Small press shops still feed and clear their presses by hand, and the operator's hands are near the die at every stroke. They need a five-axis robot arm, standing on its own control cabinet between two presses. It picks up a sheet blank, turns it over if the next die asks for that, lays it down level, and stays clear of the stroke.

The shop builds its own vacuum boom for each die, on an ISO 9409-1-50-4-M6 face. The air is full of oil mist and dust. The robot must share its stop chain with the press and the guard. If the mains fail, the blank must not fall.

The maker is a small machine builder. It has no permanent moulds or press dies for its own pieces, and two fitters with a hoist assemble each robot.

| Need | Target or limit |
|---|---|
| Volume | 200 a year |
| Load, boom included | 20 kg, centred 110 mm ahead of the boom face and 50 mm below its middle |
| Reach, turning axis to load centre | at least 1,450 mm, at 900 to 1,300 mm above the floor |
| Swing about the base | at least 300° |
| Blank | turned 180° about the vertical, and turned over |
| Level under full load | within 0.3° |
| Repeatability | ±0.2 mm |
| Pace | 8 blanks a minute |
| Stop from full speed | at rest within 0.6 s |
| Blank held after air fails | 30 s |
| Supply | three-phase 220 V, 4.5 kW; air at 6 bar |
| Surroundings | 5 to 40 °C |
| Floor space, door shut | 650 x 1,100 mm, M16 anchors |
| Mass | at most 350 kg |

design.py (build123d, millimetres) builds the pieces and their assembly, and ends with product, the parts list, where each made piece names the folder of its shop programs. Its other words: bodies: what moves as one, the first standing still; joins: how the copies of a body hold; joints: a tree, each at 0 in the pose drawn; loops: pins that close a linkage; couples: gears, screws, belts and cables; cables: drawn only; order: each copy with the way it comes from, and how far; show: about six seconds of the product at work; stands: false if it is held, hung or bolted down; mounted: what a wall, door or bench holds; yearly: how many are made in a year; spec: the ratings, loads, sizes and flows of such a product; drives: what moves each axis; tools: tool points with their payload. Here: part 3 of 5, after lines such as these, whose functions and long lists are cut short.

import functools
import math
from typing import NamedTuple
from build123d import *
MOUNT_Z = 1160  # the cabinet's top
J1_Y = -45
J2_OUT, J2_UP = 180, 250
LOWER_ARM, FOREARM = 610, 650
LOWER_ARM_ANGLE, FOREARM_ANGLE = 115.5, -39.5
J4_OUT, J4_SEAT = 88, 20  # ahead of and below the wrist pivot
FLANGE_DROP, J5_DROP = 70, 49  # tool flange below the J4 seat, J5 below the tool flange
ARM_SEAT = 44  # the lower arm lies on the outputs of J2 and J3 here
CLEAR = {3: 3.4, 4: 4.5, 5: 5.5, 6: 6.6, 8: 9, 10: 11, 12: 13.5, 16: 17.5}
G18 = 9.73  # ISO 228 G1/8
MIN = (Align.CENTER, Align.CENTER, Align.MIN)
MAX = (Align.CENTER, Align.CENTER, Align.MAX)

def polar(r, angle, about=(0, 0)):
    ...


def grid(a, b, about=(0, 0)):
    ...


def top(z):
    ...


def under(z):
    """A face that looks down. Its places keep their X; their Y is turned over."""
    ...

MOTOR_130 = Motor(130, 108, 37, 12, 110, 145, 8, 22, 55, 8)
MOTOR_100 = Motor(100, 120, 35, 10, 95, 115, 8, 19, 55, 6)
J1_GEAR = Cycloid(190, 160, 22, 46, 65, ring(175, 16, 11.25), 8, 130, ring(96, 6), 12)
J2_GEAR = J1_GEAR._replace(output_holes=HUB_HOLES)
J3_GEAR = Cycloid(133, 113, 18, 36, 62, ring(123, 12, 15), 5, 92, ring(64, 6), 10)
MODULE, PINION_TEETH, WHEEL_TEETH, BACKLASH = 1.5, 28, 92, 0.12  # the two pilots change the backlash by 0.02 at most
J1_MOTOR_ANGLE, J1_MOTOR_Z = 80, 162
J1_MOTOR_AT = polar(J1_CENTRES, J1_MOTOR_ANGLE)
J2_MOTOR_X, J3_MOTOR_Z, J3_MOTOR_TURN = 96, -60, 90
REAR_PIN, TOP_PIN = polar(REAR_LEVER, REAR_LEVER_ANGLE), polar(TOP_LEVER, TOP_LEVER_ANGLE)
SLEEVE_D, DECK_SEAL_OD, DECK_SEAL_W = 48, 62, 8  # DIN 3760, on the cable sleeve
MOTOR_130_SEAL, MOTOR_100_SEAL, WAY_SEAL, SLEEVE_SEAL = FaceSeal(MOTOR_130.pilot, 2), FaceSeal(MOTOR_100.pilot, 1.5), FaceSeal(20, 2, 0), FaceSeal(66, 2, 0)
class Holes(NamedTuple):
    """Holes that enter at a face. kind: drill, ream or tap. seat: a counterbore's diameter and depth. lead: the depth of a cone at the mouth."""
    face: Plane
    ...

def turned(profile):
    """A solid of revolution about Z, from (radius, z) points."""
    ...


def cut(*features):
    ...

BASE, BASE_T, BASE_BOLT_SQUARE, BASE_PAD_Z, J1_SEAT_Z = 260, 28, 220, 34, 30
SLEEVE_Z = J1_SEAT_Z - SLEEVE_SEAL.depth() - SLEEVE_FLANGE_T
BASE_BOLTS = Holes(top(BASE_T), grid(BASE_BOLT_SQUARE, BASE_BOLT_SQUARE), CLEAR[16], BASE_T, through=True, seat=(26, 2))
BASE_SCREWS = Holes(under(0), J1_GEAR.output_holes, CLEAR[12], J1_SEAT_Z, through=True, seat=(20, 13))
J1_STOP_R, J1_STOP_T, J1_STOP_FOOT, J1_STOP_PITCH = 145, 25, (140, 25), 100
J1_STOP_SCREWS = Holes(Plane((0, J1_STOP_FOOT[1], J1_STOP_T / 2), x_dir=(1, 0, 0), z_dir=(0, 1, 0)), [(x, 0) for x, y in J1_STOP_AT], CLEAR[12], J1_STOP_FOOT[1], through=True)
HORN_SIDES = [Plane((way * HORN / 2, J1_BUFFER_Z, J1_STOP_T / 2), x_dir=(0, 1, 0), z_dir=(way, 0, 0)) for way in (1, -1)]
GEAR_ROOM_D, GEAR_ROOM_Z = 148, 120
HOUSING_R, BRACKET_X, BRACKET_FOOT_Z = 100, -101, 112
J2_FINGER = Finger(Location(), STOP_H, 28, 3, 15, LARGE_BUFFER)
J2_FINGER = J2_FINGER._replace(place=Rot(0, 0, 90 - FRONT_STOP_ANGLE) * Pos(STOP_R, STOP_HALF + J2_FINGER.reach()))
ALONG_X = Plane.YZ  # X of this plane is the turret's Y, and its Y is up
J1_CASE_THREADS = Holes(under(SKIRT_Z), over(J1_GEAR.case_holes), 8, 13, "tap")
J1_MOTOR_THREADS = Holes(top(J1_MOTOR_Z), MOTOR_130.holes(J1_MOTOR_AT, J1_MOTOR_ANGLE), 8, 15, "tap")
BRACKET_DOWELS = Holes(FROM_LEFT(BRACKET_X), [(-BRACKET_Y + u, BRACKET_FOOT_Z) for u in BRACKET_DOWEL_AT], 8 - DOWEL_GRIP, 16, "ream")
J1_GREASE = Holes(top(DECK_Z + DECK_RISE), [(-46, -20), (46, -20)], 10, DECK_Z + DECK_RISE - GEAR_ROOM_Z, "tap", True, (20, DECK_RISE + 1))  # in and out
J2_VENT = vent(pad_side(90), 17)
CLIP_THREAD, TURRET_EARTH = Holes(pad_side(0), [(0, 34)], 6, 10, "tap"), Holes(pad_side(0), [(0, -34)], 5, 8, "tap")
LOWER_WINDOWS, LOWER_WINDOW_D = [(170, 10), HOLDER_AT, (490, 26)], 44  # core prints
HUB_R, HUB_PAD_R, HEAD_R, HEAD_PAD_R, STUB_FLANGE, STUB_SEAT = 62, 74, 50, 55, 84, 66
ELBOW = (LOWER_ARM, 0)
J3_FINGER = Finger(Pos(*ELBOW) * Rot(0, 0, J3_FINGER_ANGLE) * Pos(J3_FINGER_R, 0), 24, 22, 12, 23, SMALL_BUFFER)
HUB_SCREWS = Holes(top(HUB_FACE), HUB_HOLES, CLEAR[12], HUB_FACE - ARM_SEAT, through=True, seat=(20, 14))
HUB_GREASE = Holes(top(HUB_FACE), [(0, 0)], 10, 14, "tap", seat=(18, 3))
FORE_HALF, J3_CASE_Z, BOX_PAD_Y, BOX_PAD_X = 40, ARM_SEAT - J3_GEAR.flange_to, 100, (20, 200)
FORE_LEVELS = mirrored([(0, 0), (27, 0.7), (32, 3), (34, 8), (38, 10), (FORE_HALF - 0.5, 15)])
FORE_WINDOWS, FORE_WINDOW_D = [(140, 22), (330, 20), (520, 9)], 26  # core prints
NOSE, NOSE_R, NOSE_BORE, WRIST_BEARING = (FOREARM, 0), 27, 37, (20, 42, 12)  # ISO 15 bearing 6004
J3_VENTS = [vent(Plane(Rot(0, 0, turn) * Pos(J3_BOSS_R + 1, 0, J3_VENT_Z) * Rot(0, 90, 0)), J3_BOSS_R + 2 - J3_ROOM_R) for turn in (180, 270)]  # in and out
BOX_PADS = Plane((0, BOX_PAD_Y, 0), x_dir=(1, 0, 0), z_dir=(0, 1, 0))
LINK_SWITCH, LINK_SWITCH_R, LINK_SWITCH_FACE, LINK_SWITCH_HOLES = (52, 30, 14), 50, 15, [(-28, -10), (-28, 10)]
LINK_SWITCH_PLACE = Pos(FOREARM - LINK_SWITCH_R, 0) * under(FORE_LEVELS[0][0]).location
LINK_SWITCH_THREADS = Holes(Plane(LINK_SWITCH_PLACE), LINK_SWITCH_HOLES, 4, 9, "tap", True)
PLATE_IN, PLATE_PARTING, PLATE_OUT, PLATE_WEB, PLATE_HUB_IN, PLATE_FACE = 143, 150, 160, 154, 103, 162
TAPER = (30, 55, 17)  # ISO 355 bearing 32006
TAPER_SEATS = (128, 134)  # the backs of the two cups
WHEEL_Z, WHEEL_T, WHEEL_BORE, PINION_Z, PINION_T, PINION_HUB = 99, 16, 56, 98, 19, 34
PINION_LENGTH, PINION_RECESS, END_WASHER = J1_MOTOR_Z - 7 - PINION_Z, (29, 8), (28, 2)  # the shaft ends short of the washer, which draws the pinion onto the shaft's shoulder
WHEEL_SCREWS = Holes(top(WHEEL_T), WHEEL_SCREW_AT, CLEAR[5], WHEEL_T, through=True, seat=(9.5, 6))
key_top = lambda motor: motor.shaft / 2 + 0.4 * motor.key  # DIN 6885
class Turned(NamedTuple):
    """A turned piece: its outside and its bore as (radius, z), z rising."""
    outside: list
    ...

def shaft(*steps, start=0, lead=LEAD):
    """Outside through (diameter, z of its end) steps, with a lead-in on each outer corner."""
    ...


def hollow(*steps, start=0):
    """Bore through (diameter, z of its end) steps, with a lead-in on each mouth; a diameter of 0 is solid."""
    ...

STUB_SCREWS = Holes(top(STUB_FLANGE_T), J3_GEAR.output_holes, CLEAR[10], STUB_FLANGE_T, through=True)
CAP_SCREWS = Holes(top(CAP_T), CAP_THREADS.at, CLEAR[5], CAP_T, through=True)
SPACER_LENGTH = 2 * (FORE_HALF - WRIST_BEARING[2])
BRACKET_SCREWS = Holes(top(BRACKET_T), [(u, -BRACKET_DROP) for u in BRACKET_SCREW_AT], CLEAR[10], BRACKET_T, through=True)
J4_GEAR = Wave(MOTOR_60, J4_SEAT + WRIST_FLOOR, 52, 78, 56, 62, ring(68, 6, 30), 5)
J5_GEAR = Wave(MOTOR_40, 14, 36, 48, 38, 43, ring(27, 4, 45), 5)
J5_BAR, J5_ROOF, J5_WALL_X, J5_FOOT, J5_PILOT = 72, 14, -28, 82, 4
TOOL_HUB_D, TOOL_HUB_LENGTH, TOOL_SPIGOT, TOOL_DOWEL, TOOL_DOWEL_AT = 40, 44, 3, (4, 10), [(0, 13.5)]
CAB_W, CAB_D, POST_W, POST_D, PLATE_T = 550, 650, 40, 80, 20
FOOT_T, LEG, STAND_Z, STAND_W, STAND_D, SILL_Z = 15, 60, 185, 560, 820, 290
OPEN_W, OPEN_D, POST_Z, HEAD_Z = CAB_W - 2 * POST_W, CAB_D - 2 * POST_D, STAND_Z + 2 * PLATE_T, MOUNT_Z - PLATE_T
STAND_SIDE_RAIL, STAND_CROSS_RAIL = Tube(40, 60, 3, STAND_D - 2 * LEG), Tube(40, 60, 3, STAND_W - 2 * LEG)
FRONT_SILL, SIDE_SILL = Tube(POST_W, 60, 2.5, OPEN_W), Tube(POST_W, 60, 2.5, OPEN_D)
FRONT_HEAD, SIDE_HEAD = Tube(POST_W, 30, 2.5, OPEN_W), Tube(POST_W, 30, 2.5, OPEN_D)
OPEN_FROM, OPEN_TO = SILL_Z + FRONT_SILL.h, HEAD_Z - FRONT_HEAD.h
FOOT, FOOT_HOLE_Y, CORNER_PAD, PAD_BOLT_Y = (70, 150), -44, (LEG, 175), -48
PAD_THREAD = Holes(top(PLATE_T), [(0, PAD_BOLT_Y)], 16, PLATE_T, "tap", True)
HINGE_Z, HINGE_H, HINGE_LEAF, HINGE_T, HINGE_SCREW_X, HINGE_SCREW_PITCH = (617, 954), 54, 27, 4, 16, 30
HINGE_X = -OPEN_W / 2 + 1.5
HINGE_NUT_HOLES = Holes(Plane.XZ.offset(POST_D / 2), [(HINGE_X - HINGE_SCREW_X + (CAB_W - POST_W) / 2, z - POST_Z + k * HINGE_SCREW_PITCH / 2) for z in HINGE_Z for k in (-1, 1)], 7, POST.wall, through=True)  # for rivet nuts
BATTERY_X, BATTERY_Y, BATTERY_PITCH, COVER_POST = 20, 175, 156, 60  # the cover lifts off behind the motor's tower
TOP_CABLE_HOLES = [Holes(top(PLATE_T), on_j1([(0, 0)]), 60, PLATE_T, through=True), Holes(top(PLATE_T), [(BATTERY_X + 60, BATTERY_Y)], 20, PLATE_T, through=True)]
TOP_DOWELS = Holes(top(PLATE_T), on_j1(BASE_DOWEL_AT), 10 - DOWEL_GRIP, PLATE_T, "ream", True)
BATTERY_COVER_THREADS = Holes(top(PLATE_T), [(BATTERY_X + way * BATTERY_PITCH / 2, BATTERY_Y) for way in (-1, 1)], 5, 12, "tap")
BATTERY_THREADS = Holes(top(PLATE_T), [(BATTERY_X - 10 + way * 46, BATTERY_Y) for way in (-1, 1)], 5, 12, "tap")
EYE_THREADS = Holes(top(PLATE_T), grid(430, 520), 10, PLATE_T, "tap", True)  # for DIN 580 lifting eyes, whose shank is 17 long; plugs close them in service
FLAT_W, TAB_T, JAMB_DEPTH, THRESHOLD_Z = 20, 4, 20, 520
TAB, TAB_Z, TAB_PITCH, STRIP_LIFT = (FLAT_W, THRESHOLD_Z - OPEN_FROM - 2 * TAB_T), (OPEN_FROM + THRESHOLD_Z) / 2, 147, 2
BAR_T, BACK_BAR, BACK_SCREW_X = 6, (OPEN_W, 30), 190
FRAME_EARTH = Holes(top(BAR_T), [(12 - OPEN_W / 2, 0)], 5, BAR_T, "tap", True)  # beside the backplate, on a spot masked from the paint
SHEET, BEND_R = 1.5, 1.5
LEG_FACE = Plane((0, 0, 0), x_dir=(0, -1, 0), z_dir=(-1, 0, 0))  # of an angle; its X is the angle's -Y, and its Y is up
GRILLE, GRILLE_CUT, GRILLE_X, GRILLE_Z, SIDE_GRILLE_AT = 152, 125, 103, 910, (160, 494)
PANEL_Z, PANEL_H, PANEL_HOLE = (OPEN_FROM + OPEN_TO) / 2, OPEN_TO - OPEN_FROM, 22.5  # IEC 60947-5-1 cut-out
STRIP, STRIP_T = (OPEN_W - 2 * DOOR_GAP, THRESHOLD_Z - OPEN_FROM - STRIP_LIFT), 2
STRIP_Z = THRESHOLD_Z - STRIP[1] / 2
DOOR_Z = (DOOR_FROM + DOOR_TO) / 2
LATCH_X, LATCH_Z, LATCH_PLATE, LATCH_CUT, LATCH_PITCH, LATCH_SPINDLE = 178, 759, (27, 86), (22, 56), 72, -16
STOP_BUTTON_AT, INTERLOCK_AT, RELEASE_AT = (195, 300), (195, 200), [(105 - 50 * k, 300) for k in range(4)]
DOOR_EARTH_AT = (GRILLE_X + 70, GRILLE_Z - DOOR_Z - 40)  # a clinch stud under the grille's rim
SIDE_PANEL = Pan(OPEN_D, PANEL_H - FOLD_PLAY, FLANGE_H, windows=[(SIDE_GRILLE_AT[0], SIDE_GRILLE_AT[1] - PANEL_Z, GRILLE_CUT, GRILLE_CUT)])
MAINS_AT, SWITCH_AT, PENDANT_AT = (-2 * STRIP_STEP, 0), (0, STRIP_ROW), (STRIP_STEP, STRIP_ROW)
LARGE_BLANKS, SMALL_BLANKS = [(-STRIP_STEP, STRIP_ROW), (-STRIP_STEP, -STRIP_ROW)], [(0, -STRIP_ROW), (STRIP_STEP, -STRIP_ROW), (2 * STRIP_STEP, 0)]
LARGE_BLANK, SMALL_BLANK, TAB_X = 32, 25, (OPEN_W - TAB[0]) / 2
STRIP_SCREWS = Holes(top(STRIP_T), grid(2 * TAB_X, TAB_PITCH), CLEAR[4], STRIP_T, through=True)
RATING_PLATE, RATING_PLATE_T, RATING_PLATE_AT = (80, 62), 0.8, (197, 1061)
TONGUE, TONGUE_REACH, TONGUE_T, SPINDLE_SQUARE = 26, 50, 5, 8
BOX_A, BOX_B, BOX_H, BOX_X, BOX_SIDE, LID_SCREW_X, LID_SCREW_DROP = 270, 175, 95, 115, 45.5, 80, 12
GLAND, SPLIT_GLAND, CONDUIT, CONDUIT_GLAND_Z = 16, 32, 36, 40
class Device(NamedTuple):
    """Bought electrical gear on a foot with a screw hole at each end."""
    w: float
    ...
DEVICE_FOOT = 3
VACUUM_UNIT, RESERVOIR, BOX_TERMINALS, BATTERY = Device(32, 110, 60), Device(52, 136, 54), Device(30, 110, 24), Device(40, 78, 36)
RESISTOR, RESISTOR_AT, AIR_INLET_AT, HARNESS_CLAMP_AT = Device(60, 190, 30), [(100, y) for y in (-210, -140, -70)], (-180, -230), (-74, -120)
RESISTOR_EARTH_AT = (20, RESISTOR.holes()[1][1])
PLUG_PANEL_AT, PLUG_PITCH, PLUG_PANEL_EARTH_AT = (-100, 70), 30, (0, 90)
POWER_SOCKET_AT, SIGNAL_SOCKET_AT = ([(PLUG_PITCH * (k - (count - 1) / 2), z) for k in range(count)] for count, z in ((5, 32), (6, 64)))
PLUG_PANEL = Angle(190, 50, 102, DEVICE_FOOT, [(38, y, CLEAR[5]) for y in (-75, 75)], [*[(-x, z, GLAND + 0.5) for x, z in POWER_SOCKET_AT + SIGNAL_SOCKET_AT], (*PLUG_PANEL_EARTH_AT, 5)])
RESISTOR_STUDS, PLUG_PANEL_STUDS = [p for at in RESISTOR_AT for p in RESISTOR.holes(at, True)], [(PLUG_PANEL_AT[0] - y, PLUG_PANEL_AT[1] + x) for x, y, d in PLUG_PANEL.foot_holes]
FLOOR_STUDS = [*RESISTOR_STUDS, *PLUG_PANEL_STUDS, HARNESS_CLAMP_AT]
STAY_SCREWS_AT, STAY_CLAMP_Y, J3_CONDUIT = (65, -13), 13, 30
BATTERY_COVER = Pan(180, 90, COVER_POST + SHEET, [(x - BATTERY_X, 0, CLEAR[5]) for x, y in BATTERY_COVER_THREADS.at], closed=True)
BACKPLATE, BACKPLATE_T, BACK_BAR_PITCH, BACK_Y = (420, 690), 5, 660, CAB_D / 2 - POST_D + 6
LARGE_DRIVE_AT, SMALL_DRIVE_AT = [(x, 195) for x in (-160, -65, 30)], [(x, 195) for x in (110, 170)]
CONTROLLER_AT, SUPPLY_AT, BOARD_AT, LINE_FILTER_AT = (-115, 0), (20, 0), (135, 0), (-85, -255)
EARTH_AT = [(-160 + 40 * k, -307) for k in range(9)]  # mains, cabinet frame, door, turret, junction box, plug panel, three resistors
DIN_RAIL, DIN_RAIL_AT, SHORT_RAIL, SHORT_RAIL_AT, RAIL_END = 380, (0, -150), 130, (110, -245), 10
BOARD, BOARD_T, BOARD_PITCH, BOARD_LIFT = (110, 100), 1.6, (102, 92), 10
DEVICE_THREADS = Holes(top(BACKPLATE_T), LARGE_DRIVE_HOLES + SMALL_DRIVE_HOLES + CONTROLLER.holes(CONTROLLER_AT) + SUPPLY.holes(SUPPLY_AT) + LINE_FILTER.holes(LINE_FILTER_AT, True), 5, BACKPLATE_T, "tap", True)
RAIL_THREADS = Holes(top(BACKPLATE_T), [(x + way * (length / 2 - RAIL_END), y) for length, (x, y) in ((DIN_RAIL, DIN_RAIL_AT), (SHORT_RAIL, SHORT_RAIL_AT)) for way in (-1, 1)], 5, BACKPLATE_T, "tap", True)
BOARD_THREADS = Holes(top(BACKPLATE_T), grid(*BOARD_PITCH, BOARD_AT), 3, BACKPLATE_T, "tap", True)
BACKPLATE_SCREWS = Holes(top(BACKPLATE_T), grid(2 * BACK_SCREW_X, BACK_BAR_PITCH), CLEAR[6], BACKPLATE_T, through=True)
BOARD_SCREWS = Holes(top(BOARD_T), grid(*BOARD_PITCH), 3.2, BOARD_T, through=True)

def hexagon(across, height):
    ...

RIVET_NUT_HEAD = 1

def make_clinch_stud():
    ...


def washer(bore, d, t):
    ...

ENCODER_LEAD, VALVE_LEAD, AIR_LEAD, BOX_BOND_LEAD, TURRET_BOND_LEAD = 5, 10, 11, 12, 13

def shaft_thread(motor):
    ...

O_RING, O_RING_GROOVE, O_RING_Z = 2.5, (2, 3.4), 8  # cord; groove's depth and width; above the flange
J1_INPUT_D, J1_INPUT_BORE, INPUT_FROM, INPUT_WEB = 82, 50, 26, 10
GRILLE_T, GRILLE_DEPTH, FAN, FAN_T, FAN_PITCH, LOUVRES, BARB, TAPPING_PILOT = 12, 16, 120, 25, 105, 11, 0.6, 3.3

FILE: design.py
def make_grille():
    """Its rim lies on the panel at z = 0; four sprung barbs catch behind the sheet."""
    spigot, window = GRILLE_CUT - 0.4, GRILLE - 12
    with BuildPart() as grille:
        with BuildSketch():
            RectangleRounded(GRILLE, GRILLE, 3)
        extrude(amount=GRILLE_T - 4)
        with Locations(top(2)):
            Box(window, window, GRILLE_T, align=MIN, mode=Mode.SUBTRACT)
        Box(spigot, spigot, GRILLE_DEPTH, align=MAX)
        with BuildSketch(top(2)):
            Rectangle(spigot - 4, spigot - 4)
            with GridLocations(FAN_PITCH + 4, FAN_PITCH + 4, 2, 2):
                Rectangle(16, 16, mode=Mode.SUBTRACT)
        extrude(amount=-GRILLE_DEPTH - 2, mode=Mode.SUBTRACT)
        with BuildSketch(Plane.YZ):
            with Locations(*[(window * (k + 0.5) / LOUVRES - window / 2, 0) for k in range(LOUVRES)]):
                Polygon((5, 3), (6, 4.5), (-4, GRILLE_T), (-6, GRILLE_T), (-6, GRILLE_T - 1.5), align=None)
        extrude(amount=GRILLE / 2 - 1, both=True)
        for turn in (0, 90, 180, 270):
            with BuildSketch(Plane.XZ.rotated((0, 0, turn))):
                Polygon((spigot / 2, -SHEET), (GRILLE_CUT / 2 + BARB, -SHEET), (spigot / 2, -SHEET - 5), align=None)
            extrude(amount=8, both=True)
        cut(Holes(under(-GRILLE_DEPTH), grid(FAN_PITCH, FAN_PITCH), TAPPING_PILOT, 14))
    return grille.part


def make_fan():
    with BuildPart() as fan:
        with BuildSketch():
            RectangleRounded(FAN, FAN, 6)
            Circle(58, mode=Mode.SUBTRACT)
        extrude(amount=FAN_T)
        Cylinder(21, FAN_T - 2, align=MIN)
        with Locations(Rot(0, 0, 20), Rot(0, 0, 110)):
            Box(117, 5, 3, align=MIN)
        with Locations(*[Rot(0, 0, 360 * k / 7) * Pos(37, 0, 14) * Rot(32, 0, 0) for k in range(7)]):
            Box(38, 22, 1.6)
        cut(Holes(top(FAN_T), grid(FAN_PITCH, FAN_PITCH), CLEAR[4], FAN_T))
    return fan.part


KNUCKLE = 10

def hinge_leaf(way):
    """The pin's axis is Y, half a knuckle and 1 above the face z = 0; the fixed leaf has the outer knuckles and the pin."""
    with BuildPart() as leaf:
        with BuildSketch():
            with Locations((way * (HINGE_LEAF + KNUCKLE / 2 + 0.5) / 2, 0)):
                RectangleRounded(HINGE_LEAF - KNUCKLE / 2 - 0.5, HINGE_H, 2)
        extrude(amount=HINGE_T)
        for y, length in ([(-HINGE_H / 3, HINGE_H / 3), (HINGE_H / 3, HINGE_H / 3)] if way < 0 else [(0, HINGE_H / 3 - 0.2)]):
            with Locations(Pos(0, y, KNUCKLE / 2 + 1) * Rot(90, 0, 0)):
                Cylinder(KNUCKLE / 2, length)
            with Locations((way * 5, y, 1)):
                Box(8, length - 2, HINGE_T - 1, align=MIN)
        with Locations(Pos(0, 0, KNUCKLE / 2 + 1) * Rot(90, 0, 0)):
            Cylinder(2.5 if way < 0 else 2.55, HINGE_H / 2, mode=Mode.ADD if way < 0 else Mode.SUBTRACT)
        cut(Holes(top(HINGE_T), [(way * HINGE_SCREW_X, k * HINGE_SCREW_PITCH / 2) for k in (-1, 1)], CLEAR[5], HINGE_T))
    return leaf.part


LATCH_T, LATCH_DEPTH, TONGUE_Z = 6, 20, RIVET_NUT_HEAD + JAMB_DEPTH + TAB_T
LATCH_THREADS = Holes(under(0), [(0, -LATCH_PITCH / 2), (0, LATCH_PITCH / 2)], 4, 5, "tap", True)
SPINDLE_THREAD = Holes(under(-TONGUE_Z - TONGUE_T + 0.3), [(0, 0)], 5, 12, "tap")


def make_latch_body():
    with BuildPart() as latch:
        with BuildSketch():
            RectangleRounded(*LATCH_PLATE, 3)
        extrude(amount=LATCH_T)
        Box(LATCH_CUT[0] - 0.4, LATCH_CUT[1] - 0.4, LATCH_DEPTH, align=MAX)
        with Locations((0, 16, LATCH_T)):
            Box(17, 42, 1.6, mode=Mode.SUBTRACT)
        cut(Holes(top(LATCH_T), [(0, LATCH_SPINDLE)], 14.1, LATCH_T + LATCH_DEPTH), LATCH_THREADS)
    return latch.part


def make_latch_knob():
    with BuildPart() as knob:
        add(turned([(0, -TONGUE_Z), (7, -TONGUE_Z), (7, LATCH_T), (9, LATCH_T), (9, LATCH_T + 2), (0, LATCH_T + 2)]))
        with Locations(top(LATCH_T + 2)):
            Box(4, 16, 5, align=MIN)
        with Locations(top(-TONGUE_Z)):
            Box(SPINDLE_SQUARE, SPINDLE_SQUARE, TONGUE_T - 0.3, align=MAX)
        cut(SPINDLE_THREAD)
    return knob.part


def blank(hole):
    r = hole / 2 - 0.1
    return turned([(0, 1.5), (r + 1.5, 1.5), (r + 2.2, 0), (r, 0), (r, -STRIP_T), (r + BARB, -STRIP_T), (r - 0.2, -7), (r - 1, -7), (r - 1, 0), (0, 0)])


def panel_part(thread, thread_length, back, front, bore=0):
    """Held in a panel by a nut: its shoulder is z = 0. back: how far it reaches behind; front: (diameter, z) steps."""
    outside = shaft((thread - 2, -thread_length), (thread, 0), *front, start=-back) if back > thread_length else shaft((thread, 0), *front, start=-back)
    return turned(Turned(outside, [(bore / 2, -back), (bore / 2, front[-1][1])]).profile())


def make_main_switch():
    with BuildPart() as switch:
        add(panel_part(22, 12, 45, [(30, 5), (26, 11)]))
        with Locations(top(11)):
            Box(7, 26, 11, align=MIN)
    return switch.part


def make_pendant_socket():
    with BuildPart() as socket:
        add(panel_part(22, 12, 24, [(32, 3), (26, 15)]))
        cut(Holes(top(15), [(0, 0)], 17, 9))
        with Locations((0, 8, 6)):
            Box(3, 3, 9, align=MIN)
    return socket.part


def make_elbow_fitting():
    with BuildPart() as fitting:
        Cylinder(G18 / 2, 7, align=MAX)
        add(hexagon(13, 5))
        Cylinder(5.5, 21, align=MIN)
        with Locations(Pos(0, 0, 15) * Rot(0, 90, 0)):
            Cylinder(5.2, 19, align=MIN)
            Cylinder(3, 19, align=MIN, mode=Mode.SUBTRACT)
        with Locations(top(-7)):
            Cylinder(2.4, 23, align=MIN, mode=Mode.SUBTRACT)
    return fitting.part


SOCKET_SHOULDER, SOCKET_NOSE, SOCKET_BACK, PLUG_LENGTH = 3, 10, 20, 46
POWER_PLUG, SIGNAL_PLUG = (15, 19), (12, 15)  # coupling thread and outside diameter; each passes the sleeve beside the other leads


def harness_socket(thread):
    return panel_part(GLAND, 8, SOCKET_BACK, [(20, SOCKET_SHOULDER), (thread, SOCKET_SHOULDER + SOCKET_NOSE)])


def harness_plug(thread, d):
    return turned(Turned(shaft((d, 20), (d - 3, PLUG_LENGTH)), hollow((thread, SOCKET_NOSE + 2), (0, PLUG_LENGTH))).profile())


WRIST_LEAD_D, WRIST_LEAD_WAYS, SPLIT_GLAND_TOP = (9, 8, 4), [(-3, -5.5), (-3, 5.5), (7, 0)], 22  # the cables of J4, J5 and the linkage switch


def make_split_gland():
    with BuildPart() as gland:
        add(panel_part(SPLIT_GLAND, 10, 10, [(36, 5), (33, SPLIT_GLAND_TOP)]))
        cut(*[Holes(top(SPLIT_GLAND_TOP), [at], d, SPLIT_GLAND_TOP + 10) for at, d in zip(WRIST_LEAD_WAYS, WRIST_LEAD_D)])
    return gland.part


HOLDER_LIFT, HOLDER_STUD = 30, 8


def conduit_holder(conduit, play=0):
    with BuildPart() as holder:
        Cylinder(4, HOLDER_STUD, align=MAX)
        Cylinder(9, HOLDER_LIFT - conduit / 2 - 2, align=MIN)
        with Locations(Pos(0, 0, HOLDER_LIFT) * Rot(0, 90, 0)):
            Cylinder(conduit / 2 + 4, 20)
            Cylinder((conduit + play) / 2, 20, mode=Mode.SUBTRACT)
    return holder.part


def end_clamp(cable):
    """It holds the end of a conduit, and a rubber insert in its front half grips the cable."""
    with BuildPart() as clamp:
        add(conduit_holder(J3_CONDUIT))
        add(washer(cable, J3_CONDUIT + 2, 10).moved(Pos(0, 0, HOLDER_LIFT) * Rot(0, 90, 0)))
    return clamp.part


class Clip(NamedTuple):
    """A rubber-lined P-clip for a bundle, with its screw on the origin and the cables along X."""
    d: float
    screw: float

    def middle(self):
        return self.d / 2 + 8.5, self.d / 2 + 2.8


SMALL_CLIP, TURRET_CLIP, HARNESS_CLAMP, CLIP_LEGS = Clip(15, 6), Clip(18, 6), Clip(35, 5), 2.2
CLIP_REACH, CLIP_LIFT = SMALL_CLIP.middle()


def p_clip(size):
    reach, lift = size.middle()
    with BuildPart() as clip:
        with BuildSketch(Plane.YZ):
            with Locations((reach, lift)):
                Circle(lift)
            Polygon((-7.5, 0), (reach, 0), (reach, CLIP_LEGS), (-7.5, CLIP_LEGS), align=None)
            with Locations((reach, lift)):
                Circle(size.d / 2, mode=Mode.SUBTRACT)
        extrude(amount=7.5, both=True)
        Cylinder(size.screw / 2 + 0.2, 2 * CLIP_LEGS, mode=Mode.SUBTRACT)
    return clip.part


def device(size, fins=0):
    """A case on its foot, with a row of terminals at each end of its front."""
    with BuildPart() as case:
        Box(size.w, size.h + 28, DEVICE_FOOT, align=MIN)
        Box(size.w, size.h, size.depth - 8, align=MIN)
        with Locations(*[(0, way * (size.h / 2 - 14), size.depth - 8) for way in (-1, 1)]):
            Box(0.8 * size.w, 18, 8, align=MIN)
        if fins:
            with Locations(*[(size.w / 2, 0, 12 + 9 * k) for k in range(fins)]):
                Box(0.6 * size.w, size.h, 5, mode=Mode.SUBTRACT)
        cut(Holes(top(DEVICE_FOOT), size.holes(), CLEAR[5], DEVICE_FOOT))
    return case.part


def make_braking_resistor():
    with BuildPart() as resistor:
        add(device(RESISTOR))
        add(make_clinch_stud().moved(Pos(*RESISTOR_EARTH_AT)))
    return resistor.part


def make_vacuum_reservoir():
    r = RESERVOIR.w / 2
    with BuildPart() as vessel:
        with Locations(Pos(0, 0, RESERVOIR.depth - r) * Rot(90, 0, 0)):
            Cylinder(r, RESERVOIR.h)
        fillet(vessel.edges().filter_by(GeomType.CIRCLE), 10)
        Box(r, RESERVOIR.h + 28, DEVICE_FOOT, align=MIN)
        cut(Holes(top(DEVICE_FOOT), RESERVOIR.holes(), CLEAR[5], DEVICE_FOOT))
    return vessel.part


def rail_outline(play):
    """EN 60715 top hat, 35 x 7.5."""
    with BuildSketch(Plane.YZ) as sketch:
        Polygon((-13.5 - play, 0), (13.5 + play, 0), (13.5 + play, 6.5 - play), (17.5 + play, 6.5 - play), (17.5 + play, 7.5), (-17.5 - play, 7.5), (-17.5 - play, 6.5 - play), (-13.5 - play, 6.5 - play), align=None)
    return sketch.sketch


def top_hat(length):
    with BuildPart() as rail:
        extrude(rail_outline(0), length / 2, both=True)
        with Locations(top(1)):
            Box(length, 25, 7, align=MIN, mode=Mode.SUBTRACT)
        cut(Holes(top(1), [(way * (length / 2 - RAIL_END), 0) for way in (-1, 1)], CLEAR[5], 1))
    return rail.part


def rail_device(size):
    with BuildPart() as case:
        with Locations(top(3)):
            Box(size.w, size.h, 0.7 * size.depth, align=MIN)
            Box(size.w, 0.55 * size.h, size.depth, align=MIN)
        extrude(rail_outline(0), size.w, both=True, mode=Mode.SUBTRACT)
    return case.part


def standoff(d, across, length):
    with BuildPart() as spacer:
        add(hexagon(across, length))
        Cylinder(d / 2, 2 * d, align=MAX)
        cut(Holes(top(length), [(0, 0)], d, 2 * d))
    return spacer.part


TAG_T, TAG_REACH, TOOTHED_T, PAD_WASHER = 0.8, 24, 0.6, (17, 26, 1.2)


def make_earth_tag():
    with BuildPart() as tag:
        with BuildSketch():
            Circle(15)
            Rectangle(TAG_REACH + 3, 6.3, align=(Align.MIN, Align.CENTER))
            Circle(11.2, mode=Mode.SUBTRACT)
        extrude(amount=TAG_T)
    return tag.part


def make_ring_terminal():
    with BuildPart() as terminal:
        add(washer(5.3, 10, 0.8))
        with Locations((4, 0, 0)):
            Box(8, 4.5, 0.8, align=(Align.MIN, Align.CENTER, Align.MIN))
        with Locations((9, 0, 0)):
            Box(9, 5, 5, align=(Align.MIN, Align.CENTER, Align.MIN))
    return terminal.part


# ---------------------------------------------------------------- where the links stand
UP, DOWN, LEFT, RIGHT, FRONT, BACK = (0, 0, 1), (0, 0, -1), (-1, 0, 0), (1, 0, 0), (0, -1, 0), (0, 1, 0)


def frame(origin, x, z):
    return Plane(origin, x_dir=x, z_dir=z).location


def point(place, x=0, y=0, z=0):
    return [round(v, 4) for v in (place * Pos(x, y, z)).position]


def way(place, x=0, y=0, z=1):
    return [round(v, 5) for v in ((place * Pos(x, y, z)).position - place.position).normalized()]


WORLD = Pos(0, 0, 0)
J1 = Pos(0, J1_Y, MOUNT_Z)
J2 = frame((0, J1_Y - J2_OUT, MOUNT_Z + J2_UP), FRONT, LEFT)  # level, like J3 and PIVOT
J3 = J2 * Pos(*polar(LOWER_ARM, LOWER_ARM_ANGLE))
PIVOT = J3 * Pos(*polar(FOREARM, FOREARM_ANGLE))
LOWER, FORE = J2 * Rot(0, 0, LOWER_ARM_ANGLE), J3 * Rot(0, 0, FOREARM_ANGLE)
J4 = frame(point(PIVOT, J4_OUT, -J4_SEAT), FRONT, UP)
FLANGE = J4 * Pos(0, 0, -FLANGE_DROP)
J5 = frame(point(FLANGE, J5_WALL_X, 0, -J5_DROP), LEFT, BACK)
HUB = frame(point(J5, z=-J5_GEAR.output_z), RIGHT, FRONT)
TOOL = HUB * Pos(0, 0, TOOL_HUB_LENGTH)
BOX = FORE * BOX_PADS.location * Pos(BOX_X, BOX_SIDE)
BRACKET = J2 * Pos(*REAR_PIN, -BRACKET_X)
FACE = frame((0, -CAB_D / 2, 0), RIGHT, FRONT)  # the cabinet's front
DOOR_FACE = FACE * Pos(0, 0, RIVET_NUT_HEAD)  # the hinges lie on the heads of their rivet nuts
GEAR_PLATE = frame((0, BACK_Y, PANEL_Z), RIGHT, FRONT)
J1_REDUCER, J1_MOTOR = J1 * Pos(0, 0, J1_SEAT_Z), J1 * Pos(*J1_MOTOR_AT, J1_MOTOR_Z) * Rot(0, 0, J1_MOTOR_ANGLE - 90)
J2_MOTOR = J1 * ALONG_X.location * Pos(-J2_OUT, J2_UP, J2_MOTOR_X)
J2_REDUCER = J2_MOTOR * Pos(0, 0, -J2_MOTOR_X - ARM_SEAT)
J3_REDUCER, J3_MOTOR = FORE * under(ARM_SEAT).location, FORE * under(J3_MOTOR_Z).location * Rot(0, 0, J3_MOTOR_TURN)
J4_MOTOR, J5_MOTOR = J4 * Pos(0, 0, J4_GEAR.wall), J5 * Pos(0, 0, J5_GEAR.wall) * Rot(0, 0, 90)

# ---------------------------------------------------------------- the copies, in the order of assembly
# On the arm, cap screws are of class 12.9, and they and the conduit's holders are set with threadlocker
COPIES, JOINS, ORDER = {}, [], []


def copy(piece, body, *places):
    known = COPIES.setdefault(piece, [])
    known += [(body, place) for place in places]
    return [f"{piece}-{k + 1}" for k in range(len(known) - len(places), len(known))]


def put(steps, names, come_from=None, travel=0):
    steps.append({"put": names, "from": list(come_from), "travel": travel} if come_from else {"put": names})
    return names


def fit(steps, piece, body, places, travel, come_from=None):
    """Copies that come in along their own Z, unless another way is given."""
    return put(steps, copy(piece, body, *places), come_from or way(places[0]), travel)


def screws(steps, size, body, base, holes, lift=0):
    places = [base * place for place in holes.places(lift)] if isinstance(holes, Holes) else [base * Pos(x, y, lift) for x, y in holes]
    return fit(steps, size, body, places, int(size.rpartition("x")[2]) + 40)


def inside(piece, places, lift):
    """Copies that come in through the cabinet's door and go down onto its floor."""
    ORDER.append({"put": copy(piece, "frame", *places), "path": [[0, 0, lift], [0, -CAB_D, 0]]})


def group(steps, name, own, come_from, travel):
    steps.append({"group": name, "steps": own})
    put(steps, ["@" + name], come_from, travel)


def join(kind, first, *others):
    JOINS.extend([first, other, kind] for other in others)


def motor(steps, size, body, rotor, place, come_from=None, travel=0, turn=0):
    return put(steps, copy(f"Motor {size} stator", body, place) + copy(f"Motor {size} rotor", rotor, place * Rot(0, 0, turn)), come_from, travel)


def panel_fitting(steps, piece, body, place, nut_piece, wall, travel=70, path=None):
    """A part from outside and its nut from inside; path leads the nut out of the cabinet."""
    fit(steps, piece, body, [place], travel)
    names = copy(nut_piece, body, place * under(-wall).location)
    steps.append({"put": names, "path": path} if path else {"put": names, "from": way(place, z=-1), "travel": travel})
    return place


def seal(steps, size, body, face, travel=20):
    """An O-ring laid in the step under a face."""
    return fit(steps, f"O-ring {size.bore}x{size.cord}", body, [face * Pos(0, 0, -size.depth() / 2)], travel)


def plug_vent(steps, body, base, way_and_thread):
    fit(steps, "Sealing plug", body, [base * way_and_thread[1].places(-1)[0]], 20)


def earth(steps, body, places, fastener, path=None):
    """Ring terminals on bare metal, each under a toothed washer and its own screw or nut; path leads them out of the cabinet."""
    for piece, lift in (("Earth terminal", 0), ("Toothed washer", TAG_T), (fastener, TAG_T + TOOTHED_T)):
        names = copy(piece, body, *[place * Pos(0, 0, lift) for place in places])
        steps.append({"put": names, "path": path} if path else {"put": names, "from": way(places[0]), "travel": 20})
    return places


CORNERS, LYING = [(-1, -1), (-1, 1), (1, -1), (1, 1)], Rot(0, 0, 90)
outward = lambda y: Rot(0, 0, 90 + 90 * y)
along_x, along_y = (lambda y, z, size: frame((-size.length / 2, y, z), BACK, RIGHT)), (lambda x, z, size: frame((x, size.length / 2, z), RIGHT, FRONT))
LEG_X, LEG_Y, PAD_Y = (STAND_W - LEG) / 2, (STAND_D - LEG) / 2, (STAND_D - CORNER_PAD[1]) / 2

# the stand, MIG welded
feet = put(ORDER, copy("Foot plate", "frame", *[Pos(i * LEG_X, j * (LEG_Y + 40), 0) * outward(j) for i, j in CORNERS]))
legs = fit(ORDER, "Stand leg", "frame", [Pos(i * LEG_X, j * LEG_Y, FOOT_T) for i, j in CORNERS], 50)
side_rails = fit(ORDER, "Stand side rail", "frame", [along_y(i * (LEG_X + 4), STAND_Z - 30, STAND_SIDE_RAIL) for i in (-1, 1)], 80, UP)
cross_rails = fit(ORDER, "Stand cross rail", "frame", [along_x(j * (LEG_Y + 4), STAND_Z - 30, STAND_CROSS_RAIL) for j in (-1, 1)], 80, UP)
pad_places = [Pos(i * LEG_X, j * PAD_Y, STAND_Z) * outward(j) for i, j in CORNERS]
stand_pads = fit(ORDER, "Stand pad", "frame", pad_places, 50)
for k in range(4):
    join("weld", legs[k], feet[k], side_rails[k // 2], cross_rails[k % 2], stand_pads[k])
    join("weld", stand_pads[k], side_rails[k // 2])

# the cabinet, MIG welded; its panels are sprung in by their flanges, and stitched from the inside
shell = []
POST_X, POST_Y, RAIL_Y = (CAB_W - POST_W) / 2, (CAB_D - POST_D) / 2, (CAB_D - POST_W) / 2
cabinet_pads = put(shell, copy("Cabinet pad", "frame", *[place * Pos(0, 0, PLATE_T) for place in pad_places]))
post_places = [Pos(i * POST_X, j * POST_Y, POST_Z) for i, j in CORNERS]
posts = fit(shell, "Hinge post", "frame", post_places[:1], 50) + fit(shell, "Post", "frame", post_places[1:], 50)
front_sills = fit(shell, "Front sill", "frame", [along_x(j * RAIL_Y, SILL_Z + 30, FRONT_SILL) for j in (-1, 1)], 900, UP)
side_sills = fit(shell, "Side sill", "frame", [along_y(i * POST_X, SILL_Z + 30, SIDE_SILL) for i in (-1, 1)], 900, UP)
bench = []
FLOOR = Pos(0, 0, SILL_Z + 10)
floor_panel = put(bench, copy("Floor panel", "frame", FLOOR))[0]
join("press", floor_panel, *fit(bench, "Clinch stud", "frame", [FLOOR * Pos(*at) for at in FLOOR_STUDS], 20, DOWN))
group(shell, "floor", bench, UP, 900)
front_heads = fit(shell, "Front head rail", "frame", [along_x(j * RAIL_Y, HEAD_Z - 15, FRONT_HEAD) for j in (-1, 1)], 50, UP)
side_heads = fit(shell, "Side head rail", "frame", [along_y(i * POST_X, HEAD_Z - 15, SIDE_HEAD) for i in (-1, 1)], 50, UP)
ribs = fit(shell, "Front head rail", "frame", [along_x(J1_Y + j * 70, HEAD_Z - 15, FRONT_HEAD) for j in (-1, 1)], 50, UP)
TOP = Pos(0, 0, HEAD_Z)
top_plate = fit(shell, "Top plate", "frame", [TOP], 50)[0]
across = lambda z, depth, turn: FACE * Pos(-OPEN_W / 2, z, -depth) * Rot(0, 90, 0) * Rot(0, 0, turn)
flat_bars = fit(shell, "Door bar", "frame", [across(z, STRIP_T + FLAT_W / 2, 0) for z in (OPEN_FROM + TAB_T / 2, THRESHOLD_Z - TAB_T / 2)], 60, FRONT)
tabs = fit(shell, "Tab", "frame", [FACE * Pos(i * TAB_X, TAB_Z, -STRIP_T - TAB_T) for i in (-1, 1)], 60)
door_bars = fit(shell, "Door bar", "frame", [across(z, JAMB_DEPTH + TAB_T / 2, 90) for z in (THRESHOLD_Z + FLAT_W / 2, OPEN_TO - FLAT_W / 2)], 60, FRONT)
jambs = fit(shell, "Door jamb", "frame", [Pos(i * TAB_X, JAMB_DEPTH + TAB_T / 2 - CAB_D / 2, THRESHOLD_Z + FLAT_W) for i in (-1, 1)], 60, FRONT)
bars = fit(shell, "Backplate bar", "frame", [GEAR_PLATE * Pos(0, j * BACK_BAR_PITCH / 2, -BAR_T) for j in (-1, 1)], 120, BACK)
SIDES = [frame((-CAB_W / 2 + 1, 0, PANEL_Z), BACK, RIGHT), frame((CAB_W / 2 - 1, 0, PANEL_Z), FRONT, LEFT)]
side_panels = fit(shell, "Side panel", "frame", SIDES[:1], 60, LEFT) + fit(shell, "Control panel", "frame", SIDES[1:], 60, RIGHT)
REAR = frame((0, CAB_D / 2 - 1, PANEL_Z), RIGHT, FRONT)
rear_panel = fit(shell, "Rear panel", "frame", [REAR], 60, BACK)[0]
for k in range(4):
    join("weld", posts[k], cabinet_pads[k], front_sills[k % 2], side_sills[k // 2], front_heads[k % 2], side_heads[k // 2], top_plate, side_panels[k // 2])
    join("weld", ribs[k % 2], side_heads[k // 2])
join("weld", top_plate, *front_heads, *side_heads, *ribs)
for k in range(2):
    join("weld", posts[2 * k], tabs[k], jambs[k], *flat_bars, *door_bars)
join("weld", posts[1], *bars, rear_panel)
join("weld", posts[3], *bars, rear_panel)
join("weld", floor_panel, *front_sills)
group(ORDER, "cabinet", shell, UP, 100)
fit(ORDER, "Toothed washer M16", "frame", [place * PAD_THREAD.places(PLATE_T)[0] for place in pad_places], 20)  # they bond the stand to the cabinet
fit(ORDER, "Screw M16x40", "frame", [place * PAD_THREAD.places(PLATE_T + PAD_WASHER[2])[0] for place in pad_places], 60)
fit(ORDER, "Blanking plug", "frame", [TOP * place for place in EYE_THREADS.places()], 30)
join("crimp", posts[0], *fit(ORDER, "Rivet nut", "frame", [post_places[0] * place for place in HINGE_NUT_HOLES.places()], 30))
for piece, holes in zip(("Large grommet", "Small grommet"), TOP_CABLE_HOLES):
    join("press", top_plate, *fit(ORDER, piece, "frame", [TOP * Pos(*holes.at[0]) * under(0).location], 60))
STOP_BUTTON, INTERLOCK, *RELEASES = (panel_fitting(ORDER, piece, "frame", SIDES[1] * Pos(*at) * under(0).location, "Panel nut M22", SHEET, 55, [[-120, 0, 0], [0, -300, 0]])
                                     for piece, at in (("Emergency stop", STOP_BUTTON_AT), ("Interlock socket", INTERLOCK_AT), *[("Brake release button", at) for at in RELEASE_AT]))
AIR_INLET = panel_fitting(ORDER, "Air inlet", "frame", FLOOR * Pos(*AIR_INLET_AT) * under(0).location, "Gland nut M16", SHEET, 30, [[0, 0, 120], [0, -300, 0]])
RESISTORS, FLOOR_CLAMP = [FLOOR * Pos(*at, SHEET) * LYING for at in RESISTOR_AT], FLOOR * Pos(*HARNESS_CLAMP_AT, SHEET) * LYING
inside("Braking resistor", RESISTORS, 300)
inside("Harness clamp", [FLOOR_CLAMP], 300)
inside("Nut M5", [FLOOR * Pos(*at, SHEET + DEVICE_FOOT) for at in RESISTOR_STUDS] + [FLOOR_CLAMP * Pos(0, 0, CLIP_LEGS)], 300)
RESISTOR_BONDS = earth(ORDER, "frame", [place * Pos(*RESISTOR_EARTH_AT, DEVICE_FOOT) * LYING for place in RESISTORS], "Nut M5", [[0, 0, 300], [0, -CAB_D, 0]])

# the backplate is built and wired on a bench
bench = []
ON_PLATE = GEAR_PLATE * Pos(0, 0, BACKPLATE_T)
put(bench, copy("Backplate", "frame", GEAR_PLATE))
DRIVES = [ON_PLATE * Pos(*at) for at in LARGE_DRIVE_AT + SMALL_DRIVE_AT]
fit(bench, "Large servo drive", "frame", DRIVES[:3], 40)
fit(bench, "Small servo drive", "frame", DRIVES[3:], 40)
fit(bench, "Motion controller", "frame", [ON_PLATE * Pos(*CONTROLLER_AT)], 40)
fit(bench, "Power supply", "frame", [ON_PLATE * Pos(*SUPPLY_AT)], 40)
fit(bench, "Line filter", "frame", [ON_PLATE * Pos(*LINE_FILTER_AT) * LYING], 40)
screws(bench, "Screw M5x8", "frame", GEAR_PLATE, DEVICE_THREADS, DEVICE_FOOT)
RAIL, LOWER_RAIL = ON_PLATE * Pos(*DIN_RAIL_AT), ON_PLATE * Pos(*SHORT_RAIL_AT)
din_rail, short_rail = fit(bench, "DIN rail", "frame", [RAIL], 40)[0], fit(bench, "Short DIN rail", "frame", [LOWER_RAIL], 40)[0]
BREAKER, CONTROL_BREAKER, CONTACTOR, SAFETY_RELAY = Device(54, 84, 72), Device(36, 84, 72), Device(45, 78, 88), Device(68, 99, 112)
TERMINALS, SIGNALS = Device(78, 56, 44), Device(65, 72, 56)
BREAKER_X, CONTROL_BREAKER_X, CONTACTOR_X, SAFETY_RELAY_X, SIGNALS_X = -144, -97, (-53, -5), 56, 134
for piece, x in (("Circuit breaker", BREAKER_X), ("Control breaker", CONTROL_BREAKER_X), ("Contactor", CONTACTOR_X[0]), ("Contactor", CONTACTOR_X[1]), ("Safety relay", SAFETY_RELAY_X), ("Signal terminals", SIGNALS_X)):
    join("clamp", din_rail, *fit(bench, piece, "frame", [RAIL * Pos(x, 0)], DIN_RAIL / 2 - x + 60, RIGHT))
join("clamp", short_rail, *fit(bench, "Rail terminals", "frame", [LOWER_RAIL], SHORT_RAIL, RIGHT))
screws(bench, "Screw M5x6", "frame", GEAR_PLATE, RAIL_THREADS, 1)
EARTHS = earth(bench, "frame", [ON_PLATE * Pos(*at) for at in EARTH_AT], "Screw M5x8")
fit(bench, "Board spacer", "frame", [GEAR_PLATE * place for place in BOARD_THREADS.places()], 30)
PCB = ON_PLATE * Pos(*BOARD_AT, BOARD_LIFT)
fit(bench, "Brake board", "frame", [PCB], 30)
screws(bench, "Pan screw M3x6", "frame", PCB, BOARD_SCREWS)
# it goes in through the door leaning forward, and is stood up on its lower edge
BACKPLATE_LEAN = 50
ORDER.append({"group": "backplate", "steps": bench})
ORDER.append({"put": ["@backplate"], "turn": {"at": point(ON_PLATE, 0, -BACKPLATE[1] / 2), "axis": list(RIGHT), "angle": BACKPLATE_LEAN}, "path": [[0, *[round(v) for v in polar(900, 90 + BACKPLATE_LEAN)]]]})
screws(ORDER, "Screw M6x12", "frame", GEAR_PLATE, BACKPLATE_SCREWS)
FRAME_BOND = earth(ORDER, "frame", [GEAR_PLATE * Pos(0, -BACK_BAR_PITCH / 2, -BAR_T) * FRAME_EARTH.places()[0] * LYING], "Screw M5x8", [[0, -150, 0], [100, 0, 300], [0, -CAB_D, 0]])[0]

# the plug panel, with the plugs of the arm's harness
bench = []
PANEL_PLACE = FLOOR * Pos(*PLUG_PANEL_AT, SHEET) * LYING
PANEL_FACE = PANEL_PLACE * LEG_FACE.location
plug_panel = put(bench, copy("Plug panel", "frame", PANEL_PLACE))[0]
join("press", plug_panel, *fit(bench, "Clinch stud", "frame", [PANEL_FACE * Pos(*PLUG_PANEL_EARTH_AT) * under(0).location], 20, FRONT))
PANEL_BOND = earth(bench, "frame", [PANEL_FACE * Pos(*PLUG_PANEL_EARTH_AT) * under(-PLUG_PANEL.t).location], "Nut M5")[0]
SOCKETS = [panel_fitting(bench, piece, "frame", PANEL_FACE * Pos(*at), "Gland nut M16", PLUG_PANEL.t, 30) for piece, places in (("Power socket", POWER_SOCKET_AT), ("Signal socket", SIGNAL_SOCKET_AT)) for at in places]
ORDER += [{"group": "plug panel", "steps": bench}, {"put": ["@plug panel"], "path": [[0, 0, 300], [0, -CAB_D, 0]]}]
inside("Nut M5", [FLOOR * Pos(*at, SHEET + PLUG_PANEL.t) for at in PLUG_PANEL_STUDS], 300)
for piece, places in (("Power plug", SOCKETS[:ENCODER_LEAD]), ("Signal plug", SOCKETS[ENCODER_LEAD:])):
    ORDER.append({"put": copy(piece, "frame", *[place * Pos(0, 0, SOCKET_SHOULDER) for place in places]), "path": [[0, -30, 0], [0, 0, 300], [0, -CAB_D, 0]]})

for place, panel in zip(SIDES, side_panels):
    join("snap", panel, *fit(ORDER, "Filter grille", "frame", [place * Pos(*SIDE_PANEL.windows[0][:2]) * Rot(0, 180, 0)], 40))
join("glue", side_panels[0], *fit(ORDER, "Rating plate", "frame", [SIDES[0] * Pos(RATING_PLATE_AT[0], RATING_PLATE_AT[1] - PANEL_Z) * Rot(0, 180, 0)], 20))
join("glue", door_bars[0], *fit(ORDER, "Door gasket", "frame", [FACE * Pos(0, (THRESHOLD_Z + OPEN_TO) / 2, -JAMB_DEPTH)], 40))

bench = []
DOOR_PLACE = frame(point(DOOR_FACE, 0, DOOR_Z), LEFT, BACK)
door = put(bench, copy("Door", "door", DOOR_PLACE))[0]
join("press", door, *fit(bench, "Clinch stud", "door", [DOOR_PLACE * Pos(*DOOR_EARTH_AT)], 20, FRONT))
DOOR_EARTH = earth(bench, "door", [DOOR_PLACE * Pos(*DOOR_EARTH_AT, SHEET) * Rot(0, 0, -90)], "Nut M5")[0]
GRILLES = [DOOR_FACE * Pos(i * GRILLE_X, GRILLE_Z) for i in (-1, 1)]
join("snap", door, *fit(bench, "Filter grille", "door", GRILLES, 40))
FANS = [place * under(-GRILLE_DEPTH).location for place in GRILLES]
fit(bench, "Fan", "door", FANS, 30)
for place in FANS:
    screws(bench, "Tapping screw 4.2x38", "door", place, grid(FAN_PITCH, FAN_PITCH), FAN_T)
LATCH = DOOR_FACE * Pos(LATCH_X, LATCH_Z)
SPINDLE = LATCH * Pos(0, LATCH_SPINDLE)
put(bench, copy("Latch body", "door", LATCH) + copy("Latch knob", "latch", SPINDLE), FRONT, 50)
screws(bench, "Pan screw M4x6", "door", LATCH, LATCH_THREADS, SHEET)
fit(bench, "Latch tongue", "latch", [SPINDLE * under(-TONGUE_Z).location], 30)
screws(bench, "Button screw M5x10", "latch", SPINDLE, SPINDLE_THREAD, 0.3)
HINGES = [DOOR_FACE * Pos(HINGE_X, z) for z in HINGE_Z]

for place in HINGES:
    put(bench, copy("Hinge fixed leaf", "frame", place) + copy("Hinge door leaf", "door", place), FRONT, 30)
    leaf = [(HINGE_SCREW_X, k * HINGE_SCREW_PITCH / 2) for k in (-1, 1)]
    screws(bench, "Button screw M5x12", "door", place, leaf, HINGE_T)
    fit(bench, "Nut M5", "door", [place * Pos(x, y) * under(-SHEET).location for x, y in leaf], 30)
ORDER.append({"group": "door", "steps": bench})
# the tongue is hooked behind its jamb, and the hinges are swung onto their post
DOOR_SWING = 6
ORDER.append({"put": ["@door"], "turn": {"at": point(DOOR_FACE, OPEN_W / 2 - FLAT_W, LATCH_Z, -TONGUE_Z), "axis": list(UP), "angle": DOOR_SWING}, "path": [[*[round(v, 1) for v in polar(18, 180 + DOOR_SWING)], 0], [0, -90, 0]]})
for place in HINGES:
    screws(ORDER, "Button screw M5x16", "frame", place, [(-x, y) for x, y in leaf], HINGE_T)
bench = []
STRIP_FACE = FACE * Pos(0, STRIP_Z)
strip = put(bench, copy("Connector strip", "frame", STRIP_FACE * Pos(0, 0, -STRIP_T)))[0]
SWITCH, PENDANT = (panel_fitting(bench, piece, "frame", STRIP_FACE * Pos(*at), "Panel nut M22", STRIP_T) for piece, at in (("Main switch", SWITCH_AT), ("Pendant socket", PENDANT_AT)))
MAINS = STRIP_FACE * Pos(*MAINS_AT)
EARTH_TAG = MAINS * under(-STRIP_T).location * Rot(0, 0, 90)
fit(bench, "Mains inlet", "frame", [MAINS], 70)
fit(bench, "Earth tag", "frame", [EARTH_TAG], 70)
fit(bench, "Panel nut M22", "frame", [EARTH_TAG * Pos(0, 0, TAG_T)], 70)
for piece, places in (("Large blank", LARGE_BLANKS), ("Small blank", SMALL_BLANKS)):
    join("snap", strip, *fit(bench, piece, "frame", [STRIP_FACE * Pos(*at) for at in places], 20))
group(ORDER, "strip", bench, FRONT, 80)
screws(ORDER, "Pan screw M4x6", "frame", STRIP_FACE, STRIP_SCREWS.at)
DUST_CAP = STRIP_FACE * Pos(PENDANT_AT[0], -16, 6)
fit(ORDER, "Dust cap", "frame", [DUST_CAP], 30)

fit(ORDER, "Encoder battery", "frame", [Pos(sum(x for x, y in BATTERY_THREADS.at) / 2, BATTERY_Y, MOUNT_Z) * LYING], 60)
screws(ORDER, "Screw M5x12", "frame", TOP, BATTERY_THREADS, DEVICE_FOOT)
fit(ORDER, "Cover standoff", "frame", [TOP * place for place in BATTERY_COVER_THREADS.places()], 30)
fit(ORDER, "Battery cover", "frame", [Pos(BATTERY_X, BATTERY_Y, MOUNT_Z) * under(BATTERY_COVER.height).location], 100, UP)
screws(ORDER, "Button screw M5x10", "frame", TOP, BATTERY_COVER_THREADS, BATTERY_COVER.height)

bench = []
STOP_BLOCK = J1 * Pos(0, J1_STOP_R + J1_STOP_T / 2) * Rot(90, 0, 0)
put(bench, copy("Stop block", "frame", STOP_BLOCK))
for side in HORN_SIDES:
    fit(bench, "Small buffer", "frame", [STOP_BLOCK * side.location], 10)
group(ORDER, "stop block", bench, UP, 30)
screws(ORDER, "Screw M12x45", "frame", STOP_BLOCK, J1_STOP_SCREWS)

# J1: the turret is laid on its head and built up to the base
bench = []
turret = put(bench, copy("Turret", "turret", J1))[0]
join("press", turret, *fit(bench, "Deck seal", "turret", [J1 * under(GEAR_ROOM_Z + DECK_SEAL_W).location], 80))
unit = []
put(unit, copy("J1 reducer case", "turret", J1_REDUCER) + copy("J1 reducer carrier", "frame", J1_REDUCER) + copy("J1 reducer input", "J1 wheel", J1_REDUCER * Rot(0, 0, J1_MOTOR_ANGLE)))
WHEEL = J1 * Pos(0, 0, WHEEL_Z) * Rot(0, 0, J1_MOTOR_ANGLE)
fit(unit, "Centre gear", "J1 wheel", [WHEEL], 30)
screws(unit, "Screw M5x20", "J1 wheel", WHEEL, WHEEL_SCREWS)
unit.append({"put": copy("Large O-ring", "turret", J1_REDUCER * Pos(0, 0, J1_GEAR.flange_to + O_RING_Z)), "from": UP, "travel": 50})
group(bench, "J1 reducer", unit, DOWN, 80)
screws(bench, "Screw M8x35", "turret", J1, J1_CASE_THREADS, J1_GEAR.flange_to - J1_GEAR.flange_from)
unit = []
put(unit, copy("Cable sleeve", "frame", J1 * Pos(0, 0, SLEEVE_Z)))
seal(unit, SLEEVE_SEAL, "frame", J1_REDUCER, 130)
group(bench, "sleeve", unit, DOWN, 130)
fit(bench, "Base", "frame", [J1], 70, DOWN)
screws(bench, "Screw M12x35", "frame", J1, BASE_SCREWS)
for piece, at in zip(("Dowel 10x40", "Diamond pin"), TOP_DOWELS.at):
    join("press", top_plate, *fit(ORDER, piece, "frame", [TOP * Pos(*at, 2)], 50))
group(ORDER, "base and turret", bench, UP, 60)
screws(ORDER, "Screw M16x45", "frame", J1, BASE_BOLTS)
join("press", turret, *fit(ORDER, "Cable seal", "turret", [J1 * Pos(0, 0, J1_MOTOR_Z)], 40))
plug_vent(ORDER, "turret", J1, J2_VENT)
CLIP = J1 * CLIP_THREAD.places()[0] * Rot(0, 0, 90)
fit(ORDER, "Turret clip", "turret", [CLIP], 30)
fit(ORDER, "Screw M6x10", "turret", [CLIP * Pos(0, 0, CLIP_LEGS)], 30)
TURRET_BOND = earth(ORDER, "turret", [J1 * TURRET_EARTH.places()[0] * Rot(0, 0, 180)], "Screw M5x8")[0]
bench = []
motor(bench, 130, "turret", "J1 rotor", J1_MOTOR, turn=180 / PINION_TEETH)
PINION = J1 * Pos(*J1_MOTOR_AT, PINION_Z) * Rot(0, 0, J1_MOTOR_ANGLE - 90 + 180 / PINION_TEETH)
fit(bench, "Pinion", "J1 rotor", [PINION], 70, DOWN)
fit(bench, "End washer", "J1 rotor", [PINION * under(PINION_RECESS[1]).location], 30)
screws(bench, "Screw M6x12", "J1 rotor", PINION * under(PINION_RECESS[1]).location, [(0, 0)], END_WASHER[1])
seal(ORDER, MOTOR_130_SEAL, "turret", J1_MOTOR)
group(ORDER, "J1 motor", bench, UP, 100)
screws(ORDER, "Screw M8x25", "turret", J1, J1_MOTOR_THREADS, MOTOR_130.flange)
fit(ORDER, "Grease plug", "turret", [J1 * place for place in J1_GREASE.places()], 30)


def cycloid_joint(steps, name, gear, size, ring_piece, motor_seal, fixed, moving, case, carrier, motor_place, turn=0):
    """The reducer and its motor, each with its O-ring, and the end screw of the input gear. A motor that is changed comes out with its input gear."""
    unit, rotor = [], f"{name} rotor"
    put(unit, copy(f"{name} reducer case", fixed, case) + copy(f"{name} reducer carrier", moving, carrier) + copy(f"{name} reducer input", rotor, case * Rot(0, 0, turn)))
    fit(unit, ring_piece, fixed, [case * Pos(0, 0, gear.flange_to + O_RING_Z)], 100)
    group(steps, f"{name} reducer", unit, LEFT, 140)
    screws(steps, f"Screw M{gear.case_screw}x{35 if gear.case_screw == 8 else 30}", fixed, case * under(gear.flange_from).location, gear.case_holes)
    seal(steps, motor_seal, fixed, motor_place)
    motor(steps, size.frame, fixed, rotor, motor_place, RIGHT, 90)
    screws(steps, "Screw M8x25", fixed, motor_place, size.holes(), size.flange)
    fit(steps, "Screw M6x20", rotor, [motor_place * shaft_thread(size).places(INPUT_WEB)[0]], 110)


# J2 and the lower arm
cycloid_joint(ORDER, "J2", J2_GEAR, MOTOR_130, "Large O-ring", MOTOR_130_SEAL, "turret", "lower arm", J2_REDUCER, LOWER * under(ARM_SEAT).location, J2_MOTOR)
bench = []
lower_arm = put(bench, copy("Lower arm", "lower arm", LOWER))[0]
join("press", lower_arm, *fit(bench, "Large bung", "lower arm", [LOWER * Pos(*at) * under(ARM_SEAT).location for at in LOWER_WINDOWS], 20))
for at in ((0, 0), ELBOW):
    seal(bench, WAY_SEAL, "lower arm", LOWER * Pos(*at) * under(ARM_SEAT).location)
for piece, finger in (("Large buffer", J2_FINGER), ("Small buffer", J3_FINGER)):
    for holes in finger.threads():
        fit(bench, piece, "lower arm", [LOWER * holes.places()[0]], 10)
group(ORDER, "lower arm", bench, LEFT, 120)
screws(ORDER, "Screw M12x70", "lower arm", LOWER, HUB_SCREWS)
fit(ORDER, "Grease plug", "lower arm", [LOWER * HUB_GREASE.places()[0]], 30)
join("press", turret, *fit(ORDER, "Dowel 8x30", "turret", [J1 * place for place in BRACKET_DOWELS.places(-15)], 40))
fit(ORDER, "Rod bracket", "turret", [BRACKET], 40)
screws(ORDER, "Screw M10x30", "turret", BRACKET, BRACKET_SCREWS)

# J3, the forearm and the levelling plate
bench = []
forearm = put(bench, copy("Forearm", "forearm", FORE))[0]
cycloid_joint(bench, "J3", J3_GEAR, MOTOR_100, "Small O-ring", MOTOR_100_SEAL, "forearm", "lower arm", J3_REDUCER, LOWER * Pos(*ELBOW) * under(ARM_SEAT).location, J3_MOTOR, J3_MOTOR_TURN)
for way_and_thread in J3_VENTS:
    plug_vent(bench, "forearm", FORE, way_and_thread)
join("press", forearm, *fit(bench, "Small bung", "forearm", [FORE * Pos(*at) * under(FORE_LEVELS[0][0]).location for at in FORE_WINDOWS], 20))
fit(bench, "Linkage switch", "forearm", [FORE * LINK_SWITCH_PLACE], 20)
screws(bench, "Pan screw M4x20", "forearm", FORE, LINK_SWITCH_THREADS, LINK_SWITCH[2])
for place, come_from in ((Pos(*NOSE, FORE_HALF - WRIST_BEARING[2]), LEFT), (Pos(*NOSE, -FORE_HALF), RIGHT)):
    join("press", forearm, put(bench, copy("Wrist bearing outer ring", "forearm", FORE * place) + copy("Wrist bearing inner ring", "wrist", FORE * place), come_from, 30)[0])
    if come_from == LEFT:
        fit(bench, "Wrist spacer", "wrist", [FORE * Pos(*NOSE, -SPACER_LENGTH / 2)], 90, RIGHT)
group(ORDER, "forearm", bench, RIGHT, 120)
STUB_PLACE = LOWER * Pos(*ELBOW, STUB_SEAT)
seal(ORDER, WAY_SEAL, "lower arm", STUB_PLACE, 60)
fit(ORDER, "Elbow shaft", "lower arm", [STUB_PLACE], 60)
screws(ORDER, "Screw M10x50", "lower arm", STUB_PLACE, STUB_SCREWS)
bench = []
levelling_plate = put(bench, copy("Levelling plate", "plate", J3))[0]
for place in (J3 * under(TAPER_SEATS[0]).location, J3 * top(TAPER_SEATS[1]).location):
    join("press", levelling_plate, put(bench, copy("Elbow bearing cup", "plate", place) + copy("Elbow bearing cone", "lower arm", place), way(place), 50)[0])
join("press", levelling_plate, *fit(bench, "Shaft seal", "plate", [J3 * Pos(0, 0, PLATE_HUB_IN)], 30, RIGHT))
group(ORDER, "levelling plate", bench, LEFT, 90)
fit(ORDER, "Lock nut", "lower arm", [J3 * Pos(0, 0, TAPER_SEATS[1] + TAPER[2])], 30)
CAP = J3 * Pos(0, 0, PLATE_FACE)
fit(ORDER, "Bearing cap", "plate", [CAP], 30)
screws(ORDER, "Screw M5x16", "plate", CAP, CAP_SCREWS)

# the wrist with J4, J5 and the tool, built on a bench
bench = []
